Builders of small assembly and pick-and-place machines need a fast axis with no belt or screw to wear. They have their own bed, guide rails, carriage and buffers, and want an iron-core linear servomotor kit, with position feedback, to bolt between them.

The axis runs two shifts at 5 to 40 °C, in dust and oil mist. There is no cooling water; the aluminium carriage takes the heat. Position must be known at power-up without homing, and only one cable may run through the drag chain.

The carriage has M5 screws on 40 mm (across) by 48 mm, a 5 mm dowel in the middle of them and another 56 mm behind it. Its mounting face is 40 mm above the bed. The bed has M5 threads in two rows 70 mm apart, at 48 mm pitch; the builder will add holes and pins where we ask. The drive reads position over a two-wire HIPERFACE DSL link.

We are a motor workshop. Our winding machines make loose coils only, and tooling for the whole kit may cost €100,000.

| Target | Value |
|---|---|
| Volume | 1,500 kits a year |
| Thrust, peak / continuous | 450 / 200 N |
| Speed | 3.5 m/s |
| Load with carriage | 8.4 kg, at 40 m/s² or more |
| Stroke, before buffers | at least 200 mm |
| Track width | 80 mm |
| Whole kit without cable | at most 450 × 120 mm |
| Magnetic pull on the rails | at most 1,200 N |
| Cogging | at most 5 N |
| Position steps | at most 2 µm, absolute |
| Supply | 400 V three-phase, 850 W |
| Insulation, earthing | EN 60034-1 |
| Cost to make | at most €450 |

# The design

**Six coils over a fixed track**

I start with mass. At 40 m/s², 450 N moves 11.25 kg, and the load takes 8.4 kg of that. My moving part may weigh 2.85 kg, enough for a solid, resin-filled motor.

Either half could move. Fixed coils under moving magnets would keep the power cable still, but the coils must cover stroke and core: 200 + 107 mm at a 16 mm pitch is about 19 coils. A short coil unit over a fixed magnet track needs six, so the coils move.

Our winders need loose coils, so each one sits on its own straight, open tooth. Three teeth face four magnets: tooth pitch 16 mm, magnet pitch 12 mm. Each coil has 231 turns of 0.425 mm wire. A mean turn is 0.133 m, so the resistance is 231 × 0.133 × 0.0172 / 0.142 = 3.7 Ω. Two coils in series make a phase of 7.4 Ω, and the phases are in star.

I estimate 84 N/A, still to be tested. Then 200 N takes 2.4 A, and the copper loses 3 × 2.4² × 7.4 = 128 W cold, about 165 W hot. Three coils would need twice the current for the same force: four times the loss in each, and 330 W in all. Nine coils would run cooler, but I estimate the pull of six at 960 N, and half as much again is 1,440 N, above the rails' limit. Six it is. At 3.5 m/s they generate 84 / 3 × 3.5 = 98 V a phase, or 170 V between phases, before the winding's own drop.

**The track and its half-millimetre gap**

The track is three identical plates on a 144 mm pitch, 432 mm together, or nine steps of the bed's threads. Less the 151 mm coil unit, that leaves 281 mm of stroke. Reaching full speed and braking takes 272 mm, so eight steps, with 233 mm of stroke, would fall 39 mm short. Ten would make 480 mm, beyond the 450 mm allowed.

Each plate is 4 mm S235, laser-cut, milled, ground and nickel-plated. It carries twelve 56 × 9 × 4 mm neodymium magnets, glued into seats 0.3 deep. The steel under a magnet returns half its flux: 4.5 mm × 1.1 T / 3.7 mm = 1.3 T, short of saturation.

Three teeth on four magnets cog every 4 mm. Skewing the magnets by 4.5° shifts them 3.9 mm over the 50 mm core, which nearly cancels this. The plate ends slope with them. Both locating pins lie on one side of the centre line, so nobody can lay a plate with its poles reversed.

A resin cover is moulded over the magnets and through eight countersunk holes, where it forms its own rivets. It is faced to 0.6 mm over the magnets, 8.3 mm above the bed. The core's face is at 8.8 mm, so the air gap is 0.5 mm. Normal M5 cap heads would reach 9.0 mm and strike the coil unit; the track needs low heads.

**Holding the iron up**

The core is stamped from 0.5 mm M400-50A in two shapes: a three-tooth sheet and an end tooth. At 400 sheets a kit, the dies are easily justified. Two segments and two end teeth are stacked to 50 mm, baked, located on key pins and joined by three laser seams. The end teeth's flats finish 102 mm apart, 8.5 magnet pitches, so the pulls on the two ends should roughly oppose.

Glue could hold the core in its housing, but it would stand hot under a constant pull of nearly 1 kN, and its thickness would enter the air gap. I give each segment a T-slot and a tempered steel bar instead. Threaded inserts in the bar reach up through the roof, and the carriage's own screws draw core, roof and carriage together. The roof has the carriage's M5 pattern and both dowel holes, centred 3 mm off the track's centre line. At 4 N·m a screw gives about 4.5 kN, so the four hold 18 kN against a pull of about 1 kN. Friction then carries about 0.15 × 17 kN = 2.5 kN against 450 N of thrust.

The price is iron. The yoke is 6.2 mm high, but only 2 mm remains under the T-slot. The solid bar carries flux there too, with some eddy loss.

The housing is a 6063 channel, 77 mm wide with a 4.5 mm roof over the core. Milled from solid it would start as 363 cm³ and finish near 70 cm³. The cost aim rules that out, so it is extruded, with stock only on the roof, core seat and rim. Barbs inside the walls key the resin. Two 3.8 mm bores run through the roof's corners and stay open.

The coils sit on PBT bobbins, with 0.25 mm film between neighbours. Resin fills the unit through a 4 mm hole in the roof. Heat leaves through the teeth and roof into the carriage. Three 110 °C sensors in series, one on each phase, lie on the inner coils' end turns.

**Knowing the place at power-up**

An optical scale would need protection from the mist and would strain the cost aim. I use a magnetic tape on an extruded aluminium carrier beside the track. One track has 76 pole pairs and the other 75 in 76 × 4 = 304 mm, which exceeds the stroke by 23 mm, so every place has its own reading, even with a buffer pressed in. A 64/63 pair would repeat after 256 mm, 25 mm short of the stroke. The encoder chip gives the angle in each track, and the head's processor works out the pair from the two.

The scanning head reads 0.4 mm above the tape. Body, cover and bracket are milled from 6061 bar; die-casting tools would take too much of the tooling budget. An O-ring seals the cover. The bracket slides on a tongue while the reading gap is set.

**One cable, and the way together**

The hybrid cable has three phase cores and an earth of 0.75 mm², and a screened pair for 12 V and HIPERFACE DSL, still to be tested with the drive. It enters through a bare aluminium block, whose clamp grips jacket and screen. A link board joins the coils. A signal board joins pair and temperature sensors to the head's lead. The earth core and a strap from the laminations share one screw in the roof.

The coils go onto the welded core, then the link board is soldered on. The signal board goes into the housing first, then core, cable block and plugs. Four screws in the inserts hold the core on its seat while the resin cures. The head is closed and tested by itself, bolted on and plugged in. In the machine the coil unit must roll in over the track's end, because from above the magnets would snatch it.

A failed head can be changed at its M5 connector. A damaged motor cable cannot: it is cast in, and costs the coil unit. Its bending life at two shifts must be shown before release, or a plug added.

**Against the targets**

- **Thrust:** to be tested. I estimate 470 N at 6.5 A, only 4% above the peak target. The continuous 200 N depends on the builder's carriage taking 165 W in 40 °C air, which a heat run must show.
- **Speed:** to be tested. At 6.5 A the hot winding needs 98 + 6.5 × 9.5 = 160 of some 230 V a phase, before its inductance; that must be measured, and turns cut if the voltage falls short. Reaching 3.5 m/s and braking at 45 m/s² takes 3.5² / 45 = 0.272 m with the full load. The stroke is 432 − 151 = 281 mm. That is only 9 mm over the need, so peak thrust and moving mass must be measured before release.
- **Load:** with about 1.6 kg of coil unit and head, 450 / 10 = 45 m/s², met if the peak thrust is confirmed.
- **Stroke:** met, 281 mm before buffers.
- **Size:** met, 448 × 107.5 mm at both ends of travel, with the track 80 mm wide and the mounting face at 40 mm.
- **Pull:** to be tested; estimated at 960 N, and 1,045 N at peak current.
- **Cogging:** to be tested; estimated at 1 N.
- **Position:** absolute over the whole stroke, as long as the two tracks keep within 4 / 76 / 2 = 0.026 mm of each other; that and the steps, which I estimate at 1 µm, are to be tested.
- **Supply:** 400 V hangs on the inductance. Power is missed: 200 N × 3.5 m/s + 165 W = 865 W when hot, with full speed and continuous thrust together, and a burst of 450 N at full speed takes 1,575 W before losses. Even 3.4 m/s at a steady 200 N takes 200 × 3.4 + 165 = 845 W before iron and drive losses, so the drive's limit must be lower; the buyer has yet to agree to one. For the bursts the drive still needs a limiter that holds its draw from the mains to 850 W, and link capacitors that feed the rest; both have to be sized before release, and the model has neither.
- **Insulation, earthing and sealing:** to be tested: 1,800 V to earth, earth continuity, dust and oil mist.
- **Cost and tooling:** not costed; quotes must be held against €450 and €100,000 first. The extrusions, the repeated plates and segments, the magnetic scale and the milled head serve them.

Three weak spots remain. The housing wall cools the temperature sensors, so I expect them to trip only when the winding is near 140 °C; bobbins and resin must be shown to stand that, or lower-rated sensors fitted. If the carriage drops, the head meets the tape after 0.4 mm, before the core meets the track at 0.5 mm; the skids beside the reading face protect it only on a bench, so the builder's carriage needs a stop that catches it sooner. And the motor has no brake, so the axis is free without power, and the builder's buffers must take 10 × 3.5² / 2 = 61 J.

design.py (build123d, millimetres) builds the pieces and their assembly, and ends with product, the parts list, where each made piece names the folder of its shop programs. Its other words: bodies: what moves as one, the first standing still; joins: how the copies of a body hold; joints: a tree, each at 0 in the pose drawn; cables: drawn only; order: each copy with the way it comes from, and how far; show: about six seconds of the product at work; stands: false if it is held, hung or bolted down; mounted: what a wall, door or bench holds; hosted: borne by the machine named in part_of; part_of: the larger machine; in_place: wound, tied or threaded where it sits; yearly: how many are made in a year; spec: the ratings, loads, sizes and flows of such a product; drives: what moves each axis; tools: tool points with their payload. Part 1 of 2:

FILE: design.py
"""Iron-core linear servomotor kit: coil unit with scanning head, three magnet plates and a scale.

x runs across the track toward the scale, y along the track, z up from the machine's bed.
Bed, rails, carriage, buffers and the screws that hold the track belong to the machine.
"""
from functools import cache
from math import radians, tan

from build123d import *


BASE = (Align.CENTER, Align.CENTER, Align.MIN)
HANG = (Align.CENTER, Align.CENTER, Align.MAX)
UP, DOWN, RIGHT, LEFT, REAR, FRONT = (0, 0, 1), (0, 0, -1), (1, 0, 0), (-1, 0, 0), (0, 1, 0), (0, -1, 0)
CLEAR = {2: 2.2, 2.5: 2.7, 3: 3.4, 4: 4.5, 5: 5.5}  # clearance holes
PITCH = {2: 0.4, 2.5: 0.45, 3: 0.5, 5: 0.8}  # coarse threads
LEAD_IN = 0.3  # chamfer at the mouth of a seat
CAP_BORE_D, CAP_BORE_DEPTH = 6, 3.2  # counterbore for an M3 cap screw

# Magnet plate
POLE = 12  # half the magnetic period
PLATES, PLATE_POLES = 3, 12
PLATE_L, PLATE_W, PLATE_T, PLATE_GAP = PLATE_POLES * POLE, 80, 4, 0.2
SKEW = 4.5  # one cogging period over the width of the core
PLATE_SCREW, PLATE_SCREW_X, PLATE_SCREW_PITCH = 5, 35, 4 * POLE  # for low-head screws, DIN 7984, which stay under the coil unit
PLATE_SCREW_YS = [(k - 1) * PLATE_SCREW_PITCH for k in range(3)]
PLATE_HOLES = [(side * PLATE_SCREW_X, y) for side in (-1, 1) for y in PLATE_SCREW_YS]
PLATE_PIN_D, PLATE_PIN_DEPTH, PLATE_SLOT_L = 5, 3, 7  # for 5h8 pins in the bed
PLATE_PIN_X, PLATE_PIN_Y = 34, 24  # both on one side, so that no plate can be laid with its poles reversed
MAGNET_L, MAGNET_W, MAGNET_T = 56, 9, 4  # north and south up in turn, magnetised after moulding
SEAT_L, SEAT_W, SEAT_R, SEAT_DEPTH = MAGNET_L + 3.4, MAGNET_W + 0.1, 2, 0.3  # each magnet is glued into a seat that sets its pitch and skew
RIVET_D, RIVET_HEAD, RIVET_X, RIVET_YS = 4, 6.5, 34, (-62, -14, 14, 62)  # the cover's resin runs through the plate and rivets itself on
RIVETS = [(side * RIVET_X, y) for side in (-1, 1) for y in RIVET_YS]
MAGNET_YS = [(k + 0.5) * POLE - PLATE_L / 2 for k in range(PLATE_POLES)]
COVER_W, COVER_L, COVER_T, COVER_R, COVER_DRAFT = 77, PLATE_L - 2 * PLATE_GAP, 4.3, 3.5, 1  # moulded thicker and faced to 0.6 over the magnets
NOTCH_W, NOTCH_R = 10, 3
FIELD_X, FIELD_DEPTH = 31.5, 1  # lowered label field

# Scale
CARRIER_L, CARRIER_W, CARRIER_T, CARRIER_Y, CARRIER_EDGE = 448, 27.5, 4, -4, 0.3
GROOVE_X, GROOVE_W, GROOVE_DEPTH = 11, 14, 0.5
LINE_X, LINE_W = 7.5, 0.6  # fine vee along the holes
CARRIER_SCREW, CARRIER_CSK = 4, 5.4  # for low-head screws, DIN 7984, which stay under the head
CARRIER_HOLES = [(5.5, 76 + k * 2 * PLATE_SCREW_PITCH) for k in range(4)]
TAPE_W, TAPE_T, TAPE_L = 10, 1, CARRIER_L - 1
TAPE_X = PLATE_W / 2 + GROOVE_X + TAPE_W / 2  # laid against the groove's inner wall
# The master track has 76 pole pairs and the nonius track 75 in 304 mm, which is longer than the travel: each place has a reading of its own
TAPE_POLE, TAPE_PAIRS = 2, 76
TAPE_TOP = CARRIER_T - GROOVE_DEPTH + TAPE_T

# Coil unit: y from its front face, z from its face at the air gap
AIR_GAP, MOUNT_H = 0.5, 40
COIL_Y, COIL_Z = 96, PLATE_T + COVER_T + AIR_GAP
HOUSING_L, HOUSING_W, HOUSING_H = 151, 77, MOUNT_H - COIL_Z
WALL, ROOF, SHOULDER, HOUSING_EDGE, DIE_R = 1.5, 4.5, 6, 0.5, 0.4
CEILING, SHOULDER_Z, INNER_X = HOUSING_H - ROOF, HOUSING_H - SHOULDER, HOUSING_W / 2 - WALL
RIB_PITCH, RIB_T, RIB_SLOPE = 6, 1.2, 2.6  # barbs
RIB_LANDS = (1.2, 1.2, 1.2, 3.8)  # the top one is wider, as a seat for the bracket's anchor
BORE_D, BORE_X, BORE_Z = 3.8, 33.2, HOUSING_H - 3
CORE_X, CORE_Y, RECESS_W = -3, 63.5, 52.5
DOWEL_D, DOWEL_YS = 5, (CORE_Y, CORE_Y + 56)  # 5 H7 for the carriage's dowels
FILL_D, FILL_AT = 4, (0, 7.5)  # the resin goes in here
VENT_D, VENT_Y = 3, 142.4  # and the air comes out here

# Core
SEGMENTS, SEGMENT_L, SHEET_T = 2, 4 * POLE, 0.5
STACK_W, STACK_TOLERANCE = 50, 0.3  # stacked to this height under load, with as many sheets as strip and varnish allow, and baked
SHEETS = round(STACK_W / SHEET_T)
TOOTH_PITCH, TOOTH_W, SLOT_H, PUNCH_R = SEGMENT_L / 3, 7.2, 20.5, 0.3
SEGMENT_YS = [CORE_Y + (k - (SEGMENTS - 1) / 2) * SEGMENT_L for k in range(SEGMENTS)]
TOOTH_YS = [y + k * TOOTH_PITCH for y in SEGMENT_YS for k in (-1, 0, 1)]
JOINT_YS = [SEGMENT_YS[0] + (k - 0.5) * SEGMENT_L for k in range(SEGMENTS + 1)]
SEAM_W, SEAM_DEPTH = 3, 0.8  # groove over each joint for a laser seam, which joins the stacks and bonds every sheet to the earth strap
KEY_D, KEY_SEAT, KEY_Z = 3, 3.05, (SLOT_H + CEILING - SEAM_DEPTH) / 2
END_SLOT, END_W, END_SLOPE, END_LAND = 1, 4.5, 35, 2  # the end teeth stand where the pulls of the core's two ends cancel
END_L = END_SLOT + END_W
BAR_L, BAR_FOOT, BAR_FOOT_H, BAR_NECK, BAR_PLAY = 56, 14, 2.4, 11, 0.2
LIP_T, BAR_DRAW = 1.6, 0.3  # the bar's shoulders bear on the lips of a T-slot, and its top stays short of the roof
BAR_Z, BAR_H = CEILING - LIP_T - BAR_FOOT_H, BAR_FOOT_H + LIP_T - BAR_DRAW
BAR_TAIL_L, BAR_TIP_W, BAR_TAIL_H = 2, 4, SHOULDER_Z - BAR_DRAW - BAR_Z  # the foot runs on beyond the inserts' seats, under the housing's shoulders
STRAP_W, STRAP_T, STRAP_LEG, STRAP_R = 6, 0.61, 7, 0.8

# Fixing inserts: M5 on 40 x 48 for the carriage. At 4 N m each screw draws the anchor bar up with 4.5 kN, and clamps core and roof to the carriage.
FIX_THREAD, FIX_SPAN, FIX_CSK = 5, 40, 6.4
FIX_POINTS = [(CORE_X + side * FIX_SPAN / 2, y) for y in SEGMENT_YS for side in (-1, 1)]
INSERT_D, INSERT_L, INSERT_HOLE = 8, HOUSING_H - BAR_Z - 0.2, 8.2
INSERT_PRESS, FLANGE_D, FLANGE_T, FLANGE_SEAT = 0.04, 10, 1.8, 10.2

# Bobbin and winding
BOBBIN_Z, BOBBIN_WALL, BOBBIN_DRAFT = 1.3, 0.8, 0.55
CHEEK_T, YOKE_CHEEK_T, START_SLOT = 0.9, 1.6, 1  # the start lead leaves by a slot in the yoke's cheek, clear of the layers
BOBBIN_H = SLOT_H - BOBBIN_Z
BOBBIN_PLAY = 0.2
BOBBIN_BORE = (STACK_W + 2 * STACK_TOLERANCE + BOBBIN_PLAY, TOOTH_W + BOBBIN_PLAY)
TUBE_L, TUBE_W, TUBE_CROWN = 52.9, 9.2, 0.1
# Seven orthocyclic layers of 33 turns, 0.488 over the enamel, take 16.35 x 3.02 of the 16.5 x 3.2 between the cheeks.
WINDING_T, WIRE_D, TURNS, COIL_OHMS, PEAK_AMPS = 3.2, 0.425, 7 * 33, 3.7, 6.5
WINDING_L, WINDING_W = TUBE_L + 2 * WINDING_T, TUBE_W + 2 * WINDING_T
COIL_ROOM = 0.1  # play beside the cheeks
WINDING_Z, WINDING_H = CHEEK_T + COIL_ROOM, BOBBIN_H - CHEEK_T - YOKE_CHEEK_T - 2 * COIL_ROOM
SEPARATOR_L, SEPARATOR_T, SEPARATOR_R = WINDING_L + 2, 0.25, 1  # between the phases, and toward the end teeth
POST_END, POST_L, POST_W, POST_H = WINDING_L / 2 + 1.5, 5.2, 2.8, 2.1
PIN_D, PIN_L, PIN_DEPTH, PIN_SPAN, PIN_Z = 1, 7, 2.6, 8, BOBBIN_H + POST_H / 2
PIN_YS = [y + side * PIN_SPAN / 2 for y in TOOTH_YS for side in (-1, 1)]
PROBE, PROBE_COILS = (2, 4, 12), (3, 4, 5)  # one on the end turns of each phase; the inner coils run hottest
PROBE_X, PROBE_YS, PROBE_Z = CORE_X - (WINDING_L + PROBE[0]) / 2, [TOOTH_YS[coil - 1] for coil in PROBE_COILS], BOBBIN_Z + WINDING_Z + WINDING_H / 2

# Plugs: the socket and the plug's nose (across, thick, along the way in), and their mated length
CONNECTORS = {"phase": ((12.65, 4.4, 9.9), (9.85, 3.2, 7), 16.5),  # Molex Micro-Fit 3.0, 3 poles
              "pair": ((5.75, 4.25, 4.05), (3.75, 2.4, 3), 7.3),  # JST GH, 2 poles
              "probe": ((7, 4.25, 4.05), (5, 2.4, 3), 7.3),  # JST GH, 3 poles
              "lead": ((6, 2.9, 4.25), (5, 1.8, 3), 6.3)}  # JST SH, 4 poles
PLUG_GRIP, PLUG_KEY = 0.02, 0.6

# Link board and signal board
BOARD_T, BOARD_R = 1.6, 1
LINK_X, LINK_Y, LINK_Z, LINK_L, LINK_H = 29, 15.5, 5.5, 109, 18.5
LINK_PIN_HOLE = 1.4
LINK_PINS = [(y - LINK_Y, BOBBIN_Z + PIN_Z - LINK_Z) for y in PIN_YS]
PHASE_AT, PHASE_PITCH, PHASE_INSET = (99.5, 10.5), 3, 1  # the phase socket's middle pin
PHASE_PIN, PHASE_HOLE, PEG_D, PEG_AHEAD = 0.64, 1.02, 3, 4.32
LINK_CORES = {phase: (PHASE_AT[0], PHASE_AT[1] + k * PHASE_PITCH) for k, phase in enumerate("UVW", -1)}
SMALL_SCREW = 2.5
SIGNAL_SCREWS, EARTH_AT = [(-25.5, 146.8), (5.2, 146.8)], (15.5, 137)
SIGNAL_L, SIGNAL_W, SIGNAL_EDGE = 36.7, 17, 3
HOLLOW, HOLLOW_AT, HOLLOW_R, HOLLOW_DRAFT = (58, 27, 7), (-3, 134), 4, 5  # keeps the resin under the boards thin
SIGNAL_X, SIGNAL_Y = SIGNAL_SCREWS[0][0] - SIGNAL_EDGE, SIGNAL_SCREWS[0][1] + SIGNAL_EDGE
SIGNAL_HOLES = [(x - SIGNAL_X, SIGNAL_Y - y) for x, y in SIGNAL_SCREWS]
SIGNAL_SOCKETS = {"pair": (28, 12), "lead": (17, 12), "probe": (6, 12)}
SIGNAL_PARTS, SIGNAL_PARTS_AT = (20, 5, 1.8), (18, 4.5)  # room for the diode and the filter
CORE_D, PAIR_D, BUNDLE_D, STRAND_D = 1.8, 2, 1.6, 0.8  # a Micro-Fit 3.0 contact takes 0.75 mm2 and 1.85 over the insulation
SPACER_D, SPACER_L = 5, 3
SIGNAL_Z = CEILING - SPACER_L
TAG_RING, TAG_T, TAG_BEND, TAG_TAIL, TAG_W, TAG_EYE = 4.8, 0.3, 4.2, 6.5, 3, 1.5
TAG_Z, STRAP_L = CEILING - STRAP_T, EARTH_AT[1] + STRAP_W / 2 - JOINT_YS[-1] - END_L

# Cable exit: origin on the cable's axis, in the housing's rear face
CABLE_D, EXIT_X, EXIT_Z = 9.6, 17.7, 24.4
EXIT_W, EXIT_OUT, EXIT_UP = 18, 10.5, 6.6
EXIT_IN, EXIT_DOWN, EXIT_STEP = 8, 9.7, CEILING - EXIT_Z
EXIT_SCREWS, EXIT_CSK = [(-5, -4.5), (5, -4.5)], 3.8
SCALLOP_R, SCALLOP_DEPTH, SCALLOP_Y = 3.5, 1.3, 3.6
WINDOW_W, WINDOW_LOW, WINDOW_HIGH = 5.2, -7.5, 4.9  # way for the cores
# Cord grip: a saddle closes on the block, and their rib sinks 0.5 into the jacket all round. The screen is folded back and clamped in front of the rib
CLAMP_Y, CLAMP_H, CLAMP_PLAY, CLAMP_THREAD = 4.8, 8.2, 0.1, 4.5
CLAMP_SCREWS = [(-6.7, 7.8), (6.7, 7.8)]
JACKET_Y, SCREEN_D, SCREEN_L = 2.5, 10, 4.5
GRIP_D, GRIP_L, MOUTH_D, MOUTH_EDGE = CABLE_D - 1, 1.2, CABLE_D - 0.2, 0.6
GRIP_Y = JACKET_Y + SCREEN_L
LEAD_D, LEAD_HOLE, LEAD_Y, LEAD_Z = 3.4, 3.6, 2, 20.2
RELIEF_X, RELIEF_Y = EXIT_X + EXIT_W / 2 + 0.4, HOUSING_L - EXIT_IN - 3  # shoulder cut away for the block
RELIEF_R = 3.175

# Bracket and its anchor: y from the housing's rear face
SIDE_SCREW_Y, SIDE_SCREW_Z, SIDE_CSK = -6, 21.5, 6.8
ANCHOR_X, ANCHOR_W, ANCHOR_L, ANCHOR_THREAD = INNER_X - RIB_T - 3.9, 7.8, 13, 7
ANCHOR_ZS = (7, 14)
TONGUE_W, TONGUE_H, TONGUE_L = 5, 1.5, 14  # keeps the head upright while its reading gap is set
KEYWAY_W, KEYWAY_DEPTH = TONGUE_W + 0.05, TONGUE_H + 0.2
BRACKET_Z, BRACKET_TOP, BRACKET_REAR, BRACKET_R = 3, 22.5, 10, 2
GUARD_X, GUARD_Y = 40.5, 4  # raised guard behind the lead
ANCHOR_LEFT = ANCHOR_X - ANCHOR_W / 2

# Scanning head: origin in the middle of its lower front edge
HEAD_X, HEAD_Z, HEAD_W, HEAD_L, HEAD_H, HEAD_EDGE = 53, 8.3, 27, 64, 18, 0.25
HEAD_GAP = 2.5  # its rear face lies this far behind the housing's
HEAD_Y = COIL_Y + HOUSING_L + HEAD_GAP - HEAD_L
DECK_Z = HEAD_Z + HEAD_H - COIL_Z
FLUTE_X, FLUTE_W, FLUTE_DEPTH = 7, 1.2, 0.8  # two grooves along the underside
LID_L, LID_T, RIDGE_W, RIDGE_L, RIDGE_H, RIDGE_EDGE = 51, 6.3, 18, 35, 4.7, 0.5
LID_INSET, LID_CSK, LID_THREAD = 2.3, 4.3, 5
LID_SCREWS = [(side * (HEAD_W / 2 - LID_INSET), y) for y in (LID_INSET, LID_L - LID_INSET) for side in (-1, 1)]
ROOM_W, ROOM_L, ROOM_R, ROOM_Y = 22, 42, 3, LID_L / 2
WELL_L, FLOOR, LEDGE_Z = 28, 2, 6.6
SEAL_CORD, SEAL_W, SEAL_DEPTH = 1, 1.4, 0.8  # the O-ring is stretched into a groove round the cover's spigot
SEAL_ROOT = (ROOM_W - 2 * SEAL_DEPTH, ROOM_L - 2 * SEAL_DEPTH, ROOM_R - SEAL_DEPTH)
SPIGOT_H, SPIGOT_PLAY, ROOM_EDGE = 3, 0.1, 0.5
VAULT_W, VAULT_L, VAULT_Y, VAULT_H = 14.5, 25, 19.5, 9.5  # room under the ridge
HEAD_SCREWS, HEAD_DOWELS, HEAD_THREAD = [(-7, 8), (7, 8)], [(0, 7), (0, 14)], 7
HEAD_DOWEL_D, HEAD_DOWEL_L, HEAD_DOWEL_DEPTH, HEAD_DOWEL_PLAY, HEAD_DOWEL_PRESS = 3, 8, 5, 0.03, 0.02
BAY_DEPTH, BAY_R = 4.3, 3  # bay behind the ridge, for the lead's plug
PORT_D, PORT_PITCH = 5, 0.5  # M5 circular connector, IEC 61076-2-105
PORT_SHANK, PORT_COLLAR, PORT_NOSE, PORT_BORE, PORT_PLAY = 3, 1.5, 3.5, 3.5, 0.06
NUT_D, NUT_L, BOOT_D, BOOT_L, BOOT_R = 6, 8.5, 6.6, 7.5, 1.2

# Inside the head
READ_GAP = 0.4
NOSE_X, NOSE_W, NOSE_L, NOSE_R, NOSE_FLOOR = TAPE_X - HEAD_X, 13, 25, 3.5, 1  # the nose reaches down to the tape
NOSE_DROP = HEAD_Z - TAPE_TOP - READ_GAP
SKID_H, SKID_SPAN = 0.3, 11.1  # skids beside the tape take the blow if the unit is set down
EYE_W, EYE_R = 8.4, 1.6  # the encoder chip lies in this window, flush and sealed with resin
SENSOR_W, SENSOR_L, SENSOR_R, SENSOR_PLAY = 10, 22.8, 2.5, 0.1
SENSOR_SEAT, SENSOR_Z = (SENSOR_W + 2 * SENSOR_PLAY, SENSOR_L + 2 * SENSOR_PLAY, SENSOR_R + SENSOR_PLAY), NOSE_FLOOR - NOSE_DROP
FLUTE_STOP = NOSE_L / 2 + 2.5  # the outer groove stops short of the nose
FLUTES = [(-FLUTE_X, -1, HEAD_L + 1), (FLUTE_X, -1, ROOM_Y - FLUTE_STOP), (FLUTE_X, ROOM_Y + FLUTE_STOP, HEAD_L + 1)]
ENCODER_W, ENCODER_L, ENCODER_R = 21, 41, 3
ENCODER_HOLES, ENCODER_THREAD = [(-4, -17.5), (-4, 17.5)], 4.1
STACK_PITCH, STACK_PIN, HEADER_H, HEADER_PIN_L, SOCKET_H = 2, 0.5, 2.8, 3.6, 4.3
JACK_AT = (4.5, -16)
LOOP_Y, LOOP_R = 21, 6

CABLE_LIE = [
    (17.5, 275, 33.5), (18.5, 303.5, 32.5), (17, 348.5, 27), (11.5, 391, 22.5), (4.5, 426.5, 19.5), (-19, 461, 17), (-38.5, 471.5, 13.5),
    (-54.5, 481.5, 9.5), (-68, 490.5, 7), (-85.5, 499.5, 7.5), (-102, 505, 16.5), (-111, 508, 31.5), (-112, 507, 48.5), (-106.5, 502.5, 63.5),
    (-94, 495, 75), (-77.5, 484, 78), (-63, 471, 69), (-59.5, 460.5, 53), (-64, 455.5, 37.5), (-74, 455, 23.5), (-88, 459, 12.5),
    (-105.5, 470, 5.5), (-123.5, 487.5, 6.5), (-136, 505.5, 17.5), (-139, 514, 34), (-137.5, 513, 50.5), (-135, 502, 65.5), (-135.5, 479, 71.5),
    (-138, 462.5, 64), (-141, 454, 52.5), (-142.5, 447.5, 37.5), (-139, 438.5, 22), (-129.5, 424.5, 14), (-116.5, 408.5, 18.5), (-109, 400.5, 30.5),
    (-106, 398, 44), (-108.5, 401.5, 60), (-119.5, 408.5, 72.5), (-137.5, 414, 76), (-155.5, 423, 75), (-167, 437.5, 71), (-171.5, 451.5, 58),
    (-169.5, 456.5, 40), (-165.5, 451.5, 23), (-160, 437.5, 9.5), (-156.5, 417.5, 5), (-155.5, 401.5, 11), (-156, 391.5, 23.5), (-157.5, 388, 39.5),
    (-158.5, 388, 57.5), (-150.5, 383, 77.5), (-132.5, 369.5, 86), (-120.5, 350.5, 78.5), (-124, 332, 70.5), (-135.5, 320.5, 67), (-151.5, 316, 62.5),
    (-173, 319, 55), (-193, 323, 48), (-209, 323, 42), (-222.5, 316.5, 35.5), (-232, 304, 30.5), (-234.5, 288.5, 26), (-230.5, 272, 22.5),
    (-220.5, 260.5, 19.5), (-206, 253.5, 17.5), (-189.5, 252, 16), (-172.5, 255.5, 15.5), (-156, 263.5, 14.5), (-142, 275.5, 13.5), (-132.5, 291.5, 13.5),
    (-129.5, 307, 13.5), (-131.5, 321, 14.5), (-136.5, 332.5, 15), (-143.5, 344, 15), (-152, 357, 14.5), (-162.5, 371.5, 13), (-178, 382.5, 11),
    (-197, 384.5, 9), (-213.5, 378.5, 6), (-226.5, 367, 5), (-237, 352, 5.5), (-244, 333, 6.5), (-245.5, 315, 6.5), (-242, 299.5, 5.5),
    (-233.5, 285.5, 5), (-220.5, 273.5, 5), (-204, 266, 5), (-185.5, 264, 5), (-168, 268, 5), (-152.5, 277.5, 5), (-141, 291.5, 5.5),
    (-135, 308.5, 5.5), (-135.5, 327, 5), (-143.5, 345, 5), (-159.5, 360, 6), (-177.5, 368.5, 10), (-194.5, 371, 13.5), (-210, 368.5, 16),
    (-225, 360.5, 16.5), (-237, 347, 17), (-243.5, 328.5, 17), (-242.5, 307.5, 16), (-231, 278.5, 14),
]


def slanted(width, length):
    """Corners of a parallelogram whose ends lie at the skew of the magnets."""
    return [(sx * width / 2, sy * length / 2 - sx * width / 2 * tan(radians(SKEW))) for sx, sy in ((-1, -1), (1, -1), (1, 1), (-1, 1))]


def from_rear(y):
    """A face at y that looks toward +y, with its own x along -x and its own y up."""
    return Plane(origin=(0, y, 0), x_dir=(-1, 0, 0), z_dir=(0, 1, 0))


def blind_thread(d, depth):
    """A tapped hole at the current places, drilled two pitches deeper."""
    Hole(d / 2, depth)
    Hole((d - PITCH[d]) / 2, depth + 2 * PITCH[d])


MAGNET_PLACES = [Location((0, y, 0), (0, 0, -SKEW)) for y in MAGNET_YS]


@cache
def make_back_plate():
    with BuildPart() as plate:
        with BuildSketch():
            Polygon(*slanted(PLATE_W, PLATE_L - PLATE_GAP), align=None)
            with Locations(PLATE_HOLES):
                Circle(CLEAR[PLATE_SCREW] / 2, mode=Mode.SUBTRACT)
        extrude(amount=PLATE_T)
        with BuildSketch(Plane.XY.offset(PLATE_T)):
            with Locations(MAGNET_PLACES):
                RectangleRounded(SEAT_L, SEAT_W, SEAT_R)
        extrude(amount=-SEAT_DEPTH, mode=Mode.SUBTRACT)
        with BuildSketch():
            with Locations((PLATE_PIN_X, -PLATE_PIN_Y)):
                Circle(PLATE_PIN_D / 2)
            with Locations((PLATE_PIN_X, PLATE_PIN_Y)):
                SlotOverall(PLATE_SLOT_L, PLATE_PIN_D, rotation=90)
        extrude(amount=PLATE_PIN_DEPTH, mode=Mode.SUBTRACT)
        with Locations([Location((x, y, 0), (180, 0, 0)) for x, y in RIVETS]):
            CounterSinkHole(RIVET_D / 2, RIVET_HEAD / 2, counter_sink_angle=90)
    return plate.part


@cache
def make_magnet():
    with BuildPart() as magnet:
        Box(MAGNET_L, MAGNET_W, MAGNET_T, align=BASE)
    return magnet.part


@cache
def resin_rivets():
    with BuildPart() as rivets:
        with Locations([(x, y, -PLATE_T) for x, y in RIVETS]):
            Cylinder(RIVET_D / 2, PLATE_T, align=BASE)
            Cone(RIVET_HEAD / 2, RIVET_D / 2, (RIVET_HEAD - RIVET_D) / 2, align=BASE)
    return rivets.part


@cache
def cover_skin(height=COVER_T):
    with BuildPart() as skin:
        with BuildSketch() as outline:
            Polygon(*slanted(COVER_W, COVER_L), align=None)
            corners = [v.center() for v in outline.vertices()]
            with Locations([(x + (NOTCH_W / 2 if x > 0 else -NOTCH_W / 2), y) for x, y in PLATE_HOLES]):
                SlotCenterToCenter(NOTCH_W, NOTCH_W, mode=Mode.SUBTRACT)
            fillet([v for v in outline.vertices() if abs(v.X) > COVER_W / 2 - 0.01 and v.center() not in corners], NOTCH_R)
            fillet([v for v in outline.vertices() if v.center() in corners], COVER_R)
        extrude(amount=height)
        draft(skin.faces().filter_by(Plane.XY, reverse=True), Plane.XY, COVER_DRAFT)
        with Locations((FIELD_X, PLATE_SCREW_YS[1], COVER_T - FIELD_DEPTH)):
            Box(NOTCH_W, PLATE_SCREW_PITCH, height, align=Align.MIN, mode=Mode.SUBTRACT)
    return skin.part


@cache
def make_magnet_cover():
    with BuildPart() as cover:
        add(cover_skin())
        add(resin_rivets())
        with Locations((0, 0, -SEAT_DEPTH)), Locations(MAGNET_PLACES):
            add(make_magnet(), mode=Mode.SUBTRACT)
    return cover.part


def carrier_outline():
    w, t, e, floor = CARRIER_W, CARRIER_T, CARRIER_EDGE, CARRIER_T - GROOVE_DEPTH
    return [(0, 0), (w, 0), (w, t - e), (w - e, t), (GROOVE_X + GROOVE_W, t), (GROOVE_X + GROOVE_W, floor), (GROOVE_X, floor), (GROOVE_X, t),
            (LINE_X + LINE_W / 2, t), (LINE_X, t - LINE_W / 2), (LINE_X - LINE_W / 2, t), (e, t), (0, t - e)]


@cache
def make_scale_carrier():
    with BuildPart() as carrier:
        with BuildSketch(Plane.XZ):
            Polygon(*carrier_outline(), align=None)
        extrude(amount=-CARRIER_L)
        with Locations([(x, y, CARRIER_T) for x, y in CARRIER_HOLES]):
            CounterSinkHole(CLEAR[CARRIER_SCREW] / 2, CARRIER_CSK / 2, counter_sink_angle=90)
    return carrier.part


def make_scale_tape():
    with BuildPart() as tape:
        Box(TAPE_W, TAPE_L, TAPE_T, align=BASE)
    return tape.part


@cache
def housing_section(stock=0):
    """The extruded channel: two cooling bores, a recess for the core, and barbs that key the resin. It has stock on roof, core seat and rim."""
    with BuildSketch() as section:
        with Locations((0, -stock)):
            Rectangle(HOUSING_W, HOUSING_H + 2 * stock, align=(Align.CENTER, Align.MIN))
            chamfer(section.vertices().group_by(Axis.Y)[-1], HOUSING_EDGE + stock)
            Rectangle(2 * INNER_X, SHOULDER_Z + stock, align=(Align.CENTER, Align.MIN), mode=Mode.SUBTRACT)
        with Locations((CORE_X, 0)):
            Rectangle(RECESS_W, CEILING - stock, align=(Align.CENTER, Align.MIN), mode=Mode.SUBTRACT)
        for k, land in enumerate(RIB_LANDS):
            z, crest = k * RIB_PITCH, INNER_X - RIB_T
            barb = [(crest, z or -stock), (INNER_X, z or -stock), (INNER_X, z + land + RIB_SLOPE), (crest, z + land)]
            Polygon(*barb, align=None)
            Polygon(*[(-x, y) for x, y in reversed(barb)], align=None)
        fillet([v for v in section.vertices() if abs(v.X) < INNER_X + 0.01 and v.Y > 0.01], DIE_R)
        with Locations((-BORE_X, BORE_Z), (BORE_X, BORE_Z)):
            Circle(BORE_D / 2, mode=Mode.SUBTRACT)
    return section.sketch


@cache
def make_housing():
    with BuildPart() as housing:
        extrude(Plane.XZ * housing_section(), amount=-HOUSING_L)
        with BuildSketch(Plane.XY.offset(SHOULDER_Z)):
            with Locations((RELIEF_X, RELIEF_Y)):
                RectangleRounded(EXIT_W, 2 * EXIT_W, RELIEF_R, align=(Align.MAX, Align.MIN))
        extrude(amount=CEILING - SHOULDER_Z, mode=Mode.SUBTRACT)
        with Locations((0, 0, HOUSING_H)):
            with Locations(FIX_POINTS):
                CounterSinkHole(INSERT_HOLE / 2, INSERT_HOLE / 2 + LEAD_IN, counter_sink_angle=90)
            with Locations([(CORE_X, y) for y in DOWEL_YS]):
                CounterSinkHole(DOWEL_D / 2, DOWEL_D / 2 + LEAD_IN / 2, counter_sink_angle=90)
            with Locations(FILL_AT):
                Hole(FILL_D / 2)
            with Locations((EXIT_X, VENT_Y)):
                Hole(VENT_D / 2)
            with Locations([(EXIT_X + x, HOUSING_L + y) for x, y in EXIT_SCREWS]):
                CounterSinkHole(3 / 2, EXIT_CSK / 2, counter_sink_angle=90)
            with Locations(*SIGNAL_SCREWS, EARTH_AT):
                Hole(SMALL_SCREW / 2)
        with Locations(Plane.YZ.offset(HOUSING_W / 2)), Locations((HOUSING_L + SIDE_SCREW_Y, SIDE_SCREW_Z)):
            CounterSinkHole(CLEAR[3] / 2, SIDE_CSK / 2, depth=2 * WALL + RIB_T, counter_sink_angle=90)
    return housing.part


def core_outline():
    """Three teeth under a yoke with a T-slot for the anchor bar; x along the travel, y up."""
    teeth = [(k * TOOTH_PITCH + side * TOOTH_W / 2, y) for k in (-1, 0, 1) for side, y in ((-1, SLOT_H), (-1, 0), (1, 0), (1, SLOT_H))]
    end, neck, foot = SEGMENT_L / 2, (BAR_NECK + BAR_PLAY) / 2, BAR_FOOT / 2 + PUNCH_R
    back = [(end, SLOT_H), (end, CEILING - SEAM_DEPTH), (end - SEAM_W / 2, CEILING - SEAM_DEPTH), (end - SEAM_W / 2, CEILING),
            (neck, CEILING), (neck, CEILING - LIP_T), (foot, CEILING - LIP_T), (foot, BAR_Z - BAR_PLAY)]
    return [*teeth, *back, *[(-x, y) for x, y in reversed(back)]]


def end_outline():
    """The end tooth slopes away from the magnets; x from the joint outward."""
    rise = (END_W - END_LAND) * tan(radians(END_SLOPE))
    return [(0, SLOT_H), (END_SLOT, SLOT_H), (END_SLOT, 0), (END_SLOT + END_LAND, 0), (END_L, rise), (END_L, CEILING),
            (SEAM_W / 2, CEILING), (SEAM_W / 2, CEILING - SEAM_DEPTH), (0, CEILING - SEAM_DEPTH)]


def lamination(outline, joints):
    with BuildPart() as sheet:
        with BuildSketch() as blank:
            Polygon(*outline, align=None)
            fillet(blank.vertices(), PUNCH_R)
            with Locations([(x, KEY_Z) for x in joints]):
                Circle(KEY_SEAT / 2, mode=Mode.SUBTRACT)
        extrude(amount=SHEET_T)
    return sheet.part


@cache
def make_core_lamination():
    return lamination(core_outline(), (-SEGMENT_L / 2, SEGMENT_L / 2))


@cache
def make_end_lamination():
    return lamination(end_outline(), (0,))


def bar_outline():
    """Seen from above: beyond the stack its ends taper, clear of the coil pins."""
    end = [(STACK_W / 2, -BAR_FOOT / 2), (BAR_L / 2, -BAR_TIP_W / 2), (BAR_L / 2, BAR_TIP_W / 2), (STACK_W / 2, BAR_FOOT / 2)]
    return [*end, *[(-x, -y) for x, y in end]]


@cache
def make_anchor_bar():
    with BuildPart() as bar:
        with BuildSketch(Plane.YZ):
            Rectangle(BAR_FOOT, BAR_FOOT_H, align=(Align.CENTER, Align.MIN))
            Rectangle(BAR_NECK, BAR_H, align=(Align.CENTER, Align.MIN))
        extrude(amount=BAR_L / 2, both=True)
        with BuildSketch():
            Polygon(*bar_outline(), align=None)
        extrude(amount=BAR_H, mode=Mode.INTERSECT)
        with Locations((0, 0, BAR_TAIL_H)), GridLocations(BAR_L - BAR_TAIL_L, 0, 2, 1):
            Box(BAR_TAIL_L, BAR_FOOT, BAR_H, align=BASE, mode=Mode.SUBTRACT)
        with Locations(Plane.XY.reverse()), GridLocations(FIX_SPAN, 0, 2, 1):
            CounterBoreHole(INSERT_D / 2, FLANGE_SEAT / 2, FLANGE_T)
        chamfer([e for e in bar.edges().filter_by(GeomType.CIRCLE).group_by(Axis.Z)[1] if e.radius < FLANGE_D / 2], LEAD_IN)
    return bar.part


@cache
def make_earth_strap():
    """Its leg is welded to the rear end tooth; the earth screw clamps its other end to the roof."""
    with BuildPart() as strap:
        with BuildSketch(Plane.YZ) as side:
            Polygon((0, 0), (0, -STRAP_LEG), (STRAP_T, -STRAP_LEG), (STRAP_T, -STRAP_T), (STRAP_L, -STRAP_T), (STRAP_L, 0), align=None)
            fillet(side.vertices().sort_by_distance((STRAP_T, -STRAP_T, 0))[0], STRAP_R)
            fillet(side.vertices().sort_by_distance((0, 0, 0))[0], STRAP_R + STRAP_T)
        extrude(amount=STRAP_W / 2, both=True)
        with BuildSketch():
            with Locations((0, STRAP_L - STRAP_W / 2)):
                Circle(CLEAR[SMALL_SCREW] / 2)
        extrude(amount=-STRAP_T, mode=Mode.SUBTRACT)
    return strap.part


@cache
def make_fixing_insert():
    with BuildPart() as insert:
        with BuildSketch(Plane.XZ):
            r, seat, bore = INSERT_D / 2 + INSERT_PRESS / 2, FLANGE_D / 2, FIX_THREAD / 2
            Polygon((bore, 0), (seat, 0), (seat, FLANGE_T), (r, FLANGE_T), (r, INSERT_L - LEAD_IN), (r - LEAD_IN, INSERT_L),
                    (FIX_CSK / 2, INSERT_L), (bore, INSERT_L - FIX_CSK / 2 + bore), align=None)
        revolve(axis=Axis.Z)
    return insert.part


@cache
def bobbin_blank():
    """Tube and flanges, which part at y = 0, with two posts for the pins."""
    lean = WINDING_W / 2 * tan(radians(BOBBIN_DRAFT))
    with BuildPart() as blank:
        with BuildSketch(Plane.YZ):
            y, under = WINDING_W / 2, BOBBIN_H - YOKE_CHEEK_T
            Polygon((-y, 0), (y, 0), (y, CHEEK_T), (0, CHEEK_T + lean), (-y, CHEEK_T), align=None)
            Polygon((y, BOBBIN_H), (-y, BOBBIN_H), (-y, under), (0, under - lean), (y, under), align=None)
        extrude(amount=WINDING_L / 2, both=True)
        with BuildSketch() as tube:
            x, y = TUBE_L / 2, TUBE_W / 2
            Polygon((x, 0), (x - TUBE_CROWN, y), (TUBE_CROWN - x, y), (-x, 0), (TUBE_CROWN - x, -y), (x - TUBE_CROWN, -y), align=None)
            fillet([v for v in tube.vertices() if abs(v.Y) > 1], BOBBIN_WALL)
        extrude(amount=BOBBIN_H)
        with Locations((POST_END - POST_L / 2, 0, BOBBIN_H)), GridLocations(0, PIN_SPAN, 1, 2):
            Box(POST_L, POST_W, POST_H, align=BASE)
    return blank.part


@cache
def make_bobbin():
    with BuildPart() as bobbin:
        add(bobbin_blank())
        with BuildSketch(Plane.XY.offset(BOBBIN_H / 2)):
            Rectangle(*BOBBIN_BORE)
        extrude(amount=BOBBIN_H / 2, both=True, taper=-BOBBIN_DRAFT, mode=Mode.SUBTRACT)
        chamfer(bobbin.faces().filter_by_position(Axis.Z, BOBBIN_H - 0.01, BOBBIN_H + 0.01).sort_by(SortBy.AREA)[-1].inner_wires()[0].edges(), LEAD_IN)
        with Locations((TUBE_L / 2, 0, BOBBIN_H)):
            Box(WINDING_T, START_SLOT, YOKE_CHEEK_T + COIL_ROOM, align=(Align.MIN, Align.CENTER, Align.MAX), mode=Mode.SUBTRACT)
        with Locations(Plane.YZ.offset(POST_END)), Locations((0, PIN_Z)), GridLocations(PIN_SPAN, 0, 2, 1):
            Hole(PIN_D / 2, PIN_DEPTH)
    return bobbin.part


@cache
def make_winding():
    with BuildPart() as winding:
        with BuildSketch():
            RectangleRounded(WINDING_L, WINDING_W, BOBBIN_WALL + WINDING_T)
            RectangleRounded(TUBE_L, TUBE_W, BOBBIN_WALL, mode=Mode.SUBTRACT)
        extrude(amount=WINDING_H)
    return winding.part


@cache
def make_phase_separator():
    with BuildPart() as separator:
        with BuildSketch():
            RectangleRounded(SEPARATOR_L, BOBBIN_H, SEPARATOR_R)
        extrude(amount=SEPARATOR_T)
    return separator.part


@cache
def make_pin(d, length):
    with BuildPart() as pin:
        Cylinder(d / 2, length, align=BASE)
        chamfer(pin.edges().filter_by(GeomType.CIRCLE), d / 10)
    return pin.part


@cache
def make_thermal_sensor():
    with BuildPart() as probe:
        Box(*PROBE)
    return probe.part


def bare_board(width, length, thickness, radius, holes=(), align=Align.CENTER):
    with BuildPart() as board:
        with BuildSketch():
            RectangleRounded(width, length, radius, align=align)
            for d, places in holes:
                with Locations(places):
                    Circle(d / 2, mode=Mode.SUBTRACT)
        extrude(amount=thickness)
    return board.part


@cache
def make_link_board():
    holes = [(LINK_PIN_HOLE, LINK_PINS), (PHASE_HOLE, list(LINK_CORES.values())), (PEG_D, [(PHASE_AT[0] + PEG_AHEAD, PHASE_AT[1])])]
    return bare_board(LINK_L, LINK_H, BOARD_T, BOARD_R, holes, Align.MIN)


@cache
def make_signal_board():
    return bare_board(SIGNAL_L, SIGNAL_W, BOARD_T, BOARD_R, [(CLEAR[SMALL_SCREW], SIGNAL_HOLES)], Align.MIN)


def make_sensor_board():
    return bare_board(SENSOR_W, SENSOR_L, BOARD_T, SENSOR_R)


def make_encoder_board():
    return bare_board(ENCODER_W, ENCODER_L, BOARD_T, ENCODER_R, [(CLEAR[SMALL_SCREW], ENCODER_HOLES)])


@cache
def make_spacer():
    with BuildPart() as spacer:
        Cylinder(SPACER_D / 2, SPACER_L, align=BASE)
        Hole(CLEAR[SMALL_SCREW] / 2)
    return spacer.part


@cache
def make_earth_tag():
    with BuildPart() as tag:
        Cylinder(TAG_RING / 2, TAG_T, align=BASE)
        Box(TAG_W, TAG_BEND, TAG_T, align=(Align.CENTER, Align.MIN, Align.MIN))
        Hole(CLEAR[SMALL_SCREW] / 2)
        with BuildSketch(from_rear(TAG_BEND)):
            Rectangle(TAG_W, TAG_TAIL, align=(Align.CENTER, Align.MIN))
            with Locations((0, TAG_TAIL - TAG_W / 2)):
                Circle(TAG_EYE / 2, mode=Mode.SUBTRACT)
        extrude(amount=TAG_T)
    return tag.part


@cache
def cable_seat():
    """Room for the folded screen, the gripping rib and the flared mouth."""
    with BuildPart() as seat:
        with BuildSketch():
            screen, rib, mouth = SCREEN_D / 2, GRIP_D / 2, MOUTH_D / 2
            Polygon((0, JACKET_Y), (screen, JACKET_Y), (screen, GRIP_Y), (rib, GRIP_Y), (rib, GRIP_Y + GRIP_L), (mouth, GRIP_Y + GRIP_L),
                    (mouth, EXIT_OUT - MOUTH_EDGE), (mouth + MOUTH_EDGE, EXIT_OUT), (0, EXIT_OUT), align=None)
        revolve(axis=Axis.Y)
    return seat.part


@cache
def make_exit_block():
    with BuildPart() as block:
        with BuildSketch(Plane.YZ):
            Polygon((-EXIT_IN, -EXIT_DOWN), (EXIT_OUT, -EXIT_DOWN), (EXIT_OUT, EXIT_UP), (0, EXIT_UP), (0, EXIT_STEP), (-EXIT_IN, EXIT_STEP), align=None)
        extrude(amount=EXIT_W / 2, both=True)
        with Locations((0, SCALLOP_Y, 0)), GridLocations(EXIT_W + 2 * (SCALLOP_R - SCALLOP_DEPTH), 0, 2, 1):
            Cylinder(SCALLOP_R, EXIT_UP, align=BASE, mode=Mode.SUBTRACT)
        with BuildSketch(from_rear(JACKET_Y)):
            with Locations((0, (WINDOW_LOW + WINDOW_HIGH) / 2)):
                SlotOverall(WINDOW_HIGH - WINDOW_LOW, WINDOW_W, rotation=90)
        extrude(amount=-JACKET_Y - EXIT_IN, mode=Mode.SUBTRACT)
        add(cable_seat(), mode=Mode.SUBTRACT)
        with Locations((0, CLAMP_Y, 0)):
            Box(EXIT_W, EXIT_OUT, EXIT_DOWN, align=(Align.CENTER, Align.MIN, Align.MAX), mode=Mode.SUBTRACT)
        with Locations([Location((x, y, 0), (180, 0, 0)) for x, y in CLAMP_SCREWS]):
            blind_thread(SMALL_SCREW, CLAMP_THREAD)
        with Locations(EXIT_SCREWS):
            Hole(CLEAR[3] / 2)
        with Locations(Plane.YZ.offset(EXIT_W / 2)), Locations((LEAD_Y, LEAD_Z - EXIT_Z)):
            CounterSinkHole(LEAD_HOLE / 2, LEAD_HOLE / 2 + LEAD_IN, depth=EXIT_W / 2, counter_sink_angle=90)
    return block.part


@cache
def make_cable_clamp():
    with BuildPart() as saddle:
        with Locations((0, EXIT_OUT, 0)):
            Box(EXIT_W, EXIT_OUT - CLAMP_Y - CLAMP_PLAY, CLAMP_H, align=(Align.CENTER, Align.MAX, Align.MAX))
        add(cable_seat(), mode=Mode.SUBTRACT)
        with Locations(CLAMP_SCREWS):
            Hole(CLEAR[SMALL_SCREW] / 2)
    return saddle.part


@cache
def make_bracket_anchor():
    with BuildPart() as anchor:
        with Locations((0, 0, BRACKET_Z)):
            Box(ANCHOR_W, ANCHOR_L, SHOULDER_Z - BRACKET_Z, align=(Align.CENTER, Align.MAX, Align.MIN))
            Box(TONGUE_W, TONGUE_H, TONGUE_L, align=(Align.CENTER, Align.MIN, Align.MIN))
        with Locations(from_rear(TONGUE_H)), Locations([(0, z) for z in ANCHOR_ZS]):
            blind_thread(3, ANCHOR_THREAD)
        with Locations(Plane.YZ), Locations((SIDE_SCREW_Y, SIDE_SCREW_Z)):
            Hole(3 / 2)
    return anchor.part


BRACKET_HEAD_SCREWS = [(HEAD_X + x, HEAD_Z - COIL_Z + z) for x, z in HEAD_SCREWS]
BRACKET_DOWELS = [(HEAD_X + x, HEAD_Z - COIL_Z + z) for x, z in HEAD_DOWELS]
BRACKET_SCREWS = [(ANCHOR_X, z) for z in ANCHOR_ZS]


def bracket_outline():
    """Corners (x, z, radius), seen from the front."""
    right, cove = HEAD_X + HEAD_W / 2, BRACKET_TOP - DECK_Z - 0.5
    return [(ANCHOR_LEFT, BRACKET_Z, BRACKET_R), (right, BRACKET_Z, BRACKET_R), (right, DECK_Z, BRACKET_R),
            (GUARD_X, DECK_Z, cove), (GUARD_X, BRACKET_TOP, 0), (ANCHOR_LEFT, BRACKET_TOP, BRACKET_R)]


@cache
def make_head_bracket():
    with BuildPart() as bracket:
        with BuildSketch(Plane.XZ) as outline:
            Polygon(*[corner[:2] for corner in bracket_outline()], align=None)
            for x, z, radius in bracket_outline():
                if radius:
                    fillet(outline.vertices().sort_by_distance((x, z, 0))[0], radius)
        extrude(amount=-BRACKET_REAR)
        with Locations((HOUSING_W / 2, 0, 0)):
            Box(HOUSING_W, HEAD_GAP, HOUSING_H, align=Align.MIN, mode=Mode.SUBTRACT)
        with Locations((0, 0, DECK_Z)):
            Box(HOUSING_W, GUARD_Y, HOUSING_H, align=Align.MIN, mode=Mode.SUBTRACT)
        with Locations((ANCHOR_X, 0, 0)):
            Box(KEYWAY_W, KEYWAY_DEPTH, HOUSING_H, align=(Align.CENTER, Align.MIN, Align.MIN), mode=Mode.SUBTRACT)
        with Locations(from_rear(BRACKET_REAR)):
            with Locations([(-x, z) for x, z in BRACKET_SCREWS + BRACKET_HEAD_SCREWS]):
                CounterBoreHole(CLEAR[3] / 2, CAP_BORE_D / 2, CAP_BORE_DEPTH)
            with Locations([(-x, z) for x, z in BRACKET_DOWELS]):
                Hole((HEAD_DOWEL_D + HEAD_DOWEL_PLAY) / 2)
    return bracket.part


@cache
def make_head_body():
    with BuildPart() as body:
        Box(HEAD_W, HEAD_L, HEAD_H, align=(Align.CENTER, Align.MIN, Align.MIN))
        chamfer(body.faces().sort_by(Axis.Z)[-1].edges(), HEAD_EDGE)
        with BuildSketch():
            for x, start, end in FLUTES:
                with Locations((x, (start + end) / 2)):
                    SlotCenterToCenter(end - start, FLUTE_W, rotation=90)
        extrude(amount=FLUTE_DEPTH, mode=Mode.SUBTRACT)
        with BuildSketch():
            with Locations((NOSE_X, ROOM_Y)):
                RectangleRounded(NOSE_W, NOSE_L, NOSE_R)
        extrude(amount=-NOSE_DROP - SKID_H)
        with Locations((NOSE_X, ROOM_Y, -NOSE_DROP)):
            Box(SKID_SPAN, NOSE_L, SKID_H, align=HANG, mode=Mode.SUBTRACT)
        for x, width, length, radius, floor in ((0, ROOM_W, ROOM_L, ROOM_R, LEDGE_Z), (0, ROOM_W, WELL_L, ROOM_R, FLOOR),
                                                (NOSE_X, *SENSOR_SEAT, SENSOR_Z), (NOSE_X, EYE_W, EYE_W, EYE_R, -NOSE_DROP)):
            with BuildSketch(Plane.XY.offset(floor)):
                with Locations((x, ROOM_Y)):
                    RectangleRounded(width, length, radius)
            extrude(amount=HEAD_H - floor, mode=Mode.SUBTRACT)
        chamfer(body.faces().sort_by(Axis.Z)[-1].inner_wires()[0].edges(), ROOM_EDGE)
        with Locations([(x, y, HEAD_H) for x, y in LID_SCREWS]):
            blind_thread(2, LID_THREAD)
        with Locations([(x, ROOM_Y + y, LEDGE_Z) for x, y in ENCODER_HOLES]):
            blind_thread(SMALL_SCREW, ENCODER_THREAD)
        with Locations(from_rear(HEAD_L)):
            with Locations(HEAD_SCREWS):
                blind_thread(3, HEAD_THREAD)
            with Locations(HEAD_DOWELS):
                Hole((HEAD_DOWEL_D - HEAD_DOWEL_PRESS) / 2, HEAD_DOWEL_DEPTH)
    return body.part

@cache
def make_head_cover():
    with BuildPart() as lid:
        Box(HEAD_W, LID_L, LID_T, align=(Align.CENTER, Align.MIN, Align.MIN))
        Box(RIDGE_W, RIDGE_L, LID_T + RIDGE_H, align=(Align.CENTER, Align.MIN, Align.MIN))
        chamfer(lid.faces().sort_by(Axis.Z)[-1].edges(), RIDGE_EDGE)
        with BuildSketch():
            with Locations((0, ROOM_Y)):
                RectangleRounded(ROOM_W - 2 * SPIGOT_PLAY, ROOM_L - 2 * SPIGOT_PLAY, ROOM_R - SPIGOT_PLAY)
        extrude(amount=-SPIGOT_H)
        chamfer(lid.faces().sort_by(Axis.Z)[0].edges(), LEAD_IN)
        with BuildSketch(Plane.XY.offset(-SPIGOT_H / 2)):
            with Locations((0, ROOM_Y)):
                Rectangle(ROOM_W, ROOM_L)
                RectangleRounded(*SEAL_ROOT, mode=Mode.SUBTRACT)
        extrude(amount=SEAL_W / 2, both=True, mode=Mode.SUBTRACT)
        with BuildSketch(Plane.XY.offset(VAULT_H)):
            with Locations((0, VAULT_Y)):
                RectangleRounded(VAULT_W, VAULT_L, ROOM_R)
        extrude(amount=-VAULT_H - SPIGOT_H, mode=Mode.SUBTRACT)
        with BuildSketch(from_rear(RIDGE_L)):
            with Locations((0, LID_T)):
                RectangleRounded(RIDGE_W, 2 * BAY_DEPTH, BAY_R)
        extrude(amount=LID_L - RIDGE_L, mode=Mode.SUBTRACT)
        with Locations(from_rear(RIDGE_L)), Locations((0, LID_T)):
            Hole(PORT_D / 2, 2 * PORT_SHANK)
        with Locations([(x, y, LID_T) for x, y in LID_SCREWS]):
            CounterSinkHole(CLEAR[2] / 2, LID_CSK / 2, counter_sink_angle=90)
    return lid.part


def make_cover_seal():
    with BuildPart() as seal:
        with BuildSketch() as run:
            RectangleRounded(ROOM_W - SEAL_DEPTH, ROOM_L - SEAL_DEPTH, ROOM_R - SEAL_DEPTH / 2)
        path = run.wire()
        with BuildSketch(Plane(origin=path @ 0, z_dir=path % 0)) as cord:
            Circle(SEAL_CORD / 2)
        sweep(cord.sketch, path)
    return seal.part


def make_board_header():
    with BuildPart() as header:
        Box(2 * STACK_PITCH, 3 * STACK_PITCH, HEADER_H, align=BASE)
        with GridLocations(STACK_PITCH, STACK_PITCH, 2, 3):
            Box(STACK_PIN, STACK_PIN, HEADER_H + HEADER_PIN_L, align=BASE)
    return header.part


def make_board_socket():
    with BuildPart() as socket:
        Box(2 * STACK_PITCH, 3 * STACK_PITCH, SOCKET_H, align=BASE)
        with GridLocations(STACK_PITCH, STACK_PITCH, 2, 3):
            Box(STACK_PIN, STACK_PIN, SOCKET_H, align=BASE, mode=Mode.SUBTRACT)
    return socket.part


def plug_nose(kind, grip=0):
    """Two bevelled corners key it."""
    (_, _, high), (across, thick, long), _ = CONNECTORS[kind]
    with BuildPart() as nose:
        with BuildSketch(Plane.XY.offset(high)) as face:
            Rectangle(across - grip, thick)
            chamfer(face.vertices().group_by(Axis.Y)[0], PLUG_KEY)
        extrude(amount=-long)
    return nose.part


@cache
def make_socket(kind):
    with BuildPart() as socket:
        Box(*CONNECTORS[kind][0], align=BASE)
        add(plug_nose(kind, PLUG_GRIP), mode=Mode.SUBTRACT)
    return socket.part


def make_phase_socket():
    """It lies on its side, with three pins and a peg in the board."""
    with BuildPart() as socket:
        add(make_socket("phase"))
        with BuildSketch(Plane.XZ.offset(CONNECTORS["phase"][0][1] / 2)):
            with Locations((0, PHASE_INSET)), GridLocations(PHASE_PITCH, 0, len(LINK_CORES), 1):
                Rectangle(PHASE_PIN, PHASE_PIN)
            with Locations((0, PHASE_INSET + PEG_AHEAD)):
                Circle(PEG_D / 2)
        extrude(amount=BOARD_T)
    return socket.part


@cache
def make_plug(kind):
    """Drawn as it sits in its socket."""
    (_, thick, high), (across, _, _), mated = CONNECTORS[kind]
    with BuildPart() as plug:
        add(plug_nose(kind))
        with Locations((0, 0, high)):
            Box(across, thick - 2 * PLUG_GRIP, mated - high, align=BASE)
    return plug.part


def make_head_socket():
    with BuildPart() as socket:
        Cylinder(PORT_D / 2, PORT_SHANK, align=HANG)
        Cylinder(NUT_D / 2, PORT_COLLAR, align=BASE)
        with Locations((0, 0, PORT_COLLAR)):
            Cylinder(PORT_D / 2, PORT_NOSE, align=BASE)
            Cylinder(PORT_BORE / 2, PORT_NOSE, align=BASE, mode=Mode.SUBTRACT)
    return socket.part


def make_coupling_nut():
    with BuildPart() as nut:
        with Locations((0, 0, PORT_COLLAR)):
            Cylinder(NUT_D / 2, NUT_L - PORT_COLLAR, align=BASE)
            Cylinder(PORT_D / 2, PORT_NOSE, align=BASE, mode=Mode.SUBTRACT)
        Hole(PORT_BORE / 2)
    return nut.part


def make_head_plug():
    with BuildPart() as plug:
        with Locations((0, 0, NUT_L)):
            Cylinder(BOOT_D / 2, BOOT_L, align=BASE)
            fillet(plug.edges().sort_by(Axis.Z)[-1], BOOT_R)
            Cylinder((PORT_BORE - PORT_PLAY) / 2, NUT_L - PORT_COLLAR, align=HANG)
    return plug.part


def hex_socket(across_flats, top, depth):
    with BuildPart() as socket:
        with BuildSketch(Plane.XY.offset(top)):
            RegularPolygon(across_flats / 2, 6, major_radius=False)
        extrude(amount=-depth)
    return socket.part


def lobed_socket(across_lobes, top, depth):
    """Hexalobular, ISO 10664."""
    with BuildPart() as socket:
        with BuildSketch(Plane.XY.offset(top)):
            Circle(across_lobes / 2)
            with PolarLocations(0.54 * across_lobes, 6):
                Circle(0.18 * across_lobes, mode=Mode.SUBTRACT)
        extrude(amount=-depth)
    return socket.part


HEADS = {"cap 3": (5.5, 3, 2.5), "cap 2.5": (4.5, 2.5, 2), "sunk 3": (6.72, 1.86, 2), "sunk 2": (3.8, 1.2, 1.75)}


@cache
def make_cap_screw(d, length):
    head_d, head_h, key = HEADS[f"cap {d}"]
    with BuildPart() as screw:
        Cylinder(head_d / 2, head_h, align=BASE)
        Cylinder(d / 2, length, align=HANG)
        add(hex_socket(key, head_h, head_h / 2), mode=Mode.SUBTRACT)
    return screw.part


@cache
def make_sunk_screw(d, length, recess=hex_socket):
    head_d, head_h, key = HEADS[f"sunk {d}"]
    with BuildPart() as screw:
        with BuildSketch(Plane.XZ):
            rim = [(head_d / 2, z) for z in sorted({0, round((head_d - d) / 2 - head_h, 2)})]
            Polygon((0, -length), (d / 2, -length), (d / 2, -head_h), *rim, (0, 0), align=None)
        revolve(axis=Axis.Z)
        add(recess(key, 0, 0.7 * head_h), mode=Mode.SUBTRACT)
    return screw.part


# Places in the coil unit
ALONG_X, ALONG_Y, FLIP = Location(Plane.YZ), Rot(-90, 0, 0), Rot(180, 0, 0)
STACK_LEFT = CORE_X - STACK_W / 2
SHEET_XS = [STACK_LEFT + k * SHEET_T for k in range(SHEETS)]
CORE_PLACES = [Pos(x, y, 0) * ALONG_X for y in SEGMENT_YS for x in SHEET_XS]
END_PLACES = [Pos(x + SHEET_T, JOINT_YS[0], 0) * Rot(0, 0, 180) * ALONG_X for x in SHEET_XS] + [Pos(x, JOINT_YS[-1], 0) * ALONG_X for x in SHEET_XS]
KEY_PLACES = [Pos(STACK_LEFT, y, KEY_Z) * ALONG_X for y in JOINT_YS]
BAR_PLACES = [Pos(CORE_X, y, BAR_Z) for y in SEGMENT_YS]
INSERT_PLACES = [Pos(x, y, BAR_Z) for x, y in FIX_POINTS]
BOBBIN_PLACES = [Pos(CORE_X, y, BOBBIN_Z) for y in TOOTH_YS]
SEPARATOR_YS = [y - WINDING_W / 2 - SEPARATOR_T for y in TOOTH_YS] + [TOOTH_YS[-1] + WINDING_W / 2]
SEPARATOR_PLACES = [Pos(CORE_X, y, BOBBIN_Z + BOBBIN_H / 2) * ALONG_Y for y in SEPARATOR_YS]
PROBE_PLACES = [Pos(PROBE_X, y, PROBE_Z) for y in PROBE_YS]
STRAP_PLACE = Pos(EARTH_AT[0], JOINT_YS[-1] + END_L, CEILING)
PIN_PLACES = [Pos(CORE_X + POST_END - PIN_DEPTH, y, BOBBIN_Z + PIN_Z) * ALONG_X for y in PIN_YS]
LINK_PLACE = Pos(LINK_X, LINK_Y, LINK_Z) * ALONG_X
SIGNAL_PLACE = Pos(SIGNAL_X, SIGNAL_Y, SIGNAL_Z) * FLIP
SOCKET_PLACES = {"phase": Location(Plane(origin=(LINK_X - CONNECTORS["phase"][0][1] / 2, LINK_Y + PHASE_AT[0] - PHASE_INSET, LINK_Z + PHASE_AT[1]), x_dir=DOWN, z_dir=REAR)),
                 **{kind: SIGNAL_PLACE * Pos(x, y, BOARD_T) for kind, (x, y) in SIGNAL_SOCKETS.items()}}
SPACER_PLACES = [Pos(x, y, SIGNAL_Z) for x, y in SIGNAL_SCREWS]
SIGNAL_SCREW_PLACES = [Pos(x, y, SIGNAL_Z - BOARD_T) * FLIP for x, y in SIGNAL_SCREWS]
TAG_PLACE = Pos(*EARTH_AT, TAG_Z) * FLIP
EXIT_PLACE = Pos(EXIT_X, HOUSING_L, EXIT_Z)
EXIT_SCREW_PLACES = [EXIT_PLACE * Pos(x, y, -EXIT_DOWN) * FLIP for x, y in EXIT_SCREWS]
ANCHOR_PLACE = Pos(ANCHOR_X, HOUSING_L, 0)
JACKET_END = (EXIT_X, HOUSING_L + JACKET_Y, EXIT_Z)
LEAD_END = (EXIT_X + WINDOW_W / 2 + 2, HOUSING_L + LEAD_Y, LEAD_Z)


def from_jacket(x, z):
    return (EXIT_X + x, HOUSING_L + EXIT_OUT + CABLE_D, EXIT_Z + z), FRONT


def in_window(x, z):
    return (EXIT_X + x, HOUSING_L - EXIT_IN, EXIT_Z + z), FRONT


def at_plug(kind, aside=0):
    """Where a wire enters the back of a plug."""
    back = Plane(SOCKET_PLACES[kind] * Pos(aside, 0, CONNECTORS[kind][2]))
    return tuple(back.origin), tuple(-back.z_dir)


def s_bend(start, end):
    """Two equal arcs between places that have the same heading."""
    a, b, way = Vector(start[0]), Vector(end[0]), Vector(start[1])
    chord = (b - a).normalized()
    return [start, (tuple((a + b) / 2), tuple(chord * 2 * chord.dot(way) - way)), end]


def at_probe(k, side, way):
    return (PROBE_X, PROBE_YS[k] + side * PROBE[1] / 4, PROBE_Z + PROBE[2] / 2), way


# Diameter, colour and (place, heading) of each wire that is cast in
OVER_COILS = SLOT_H + 2
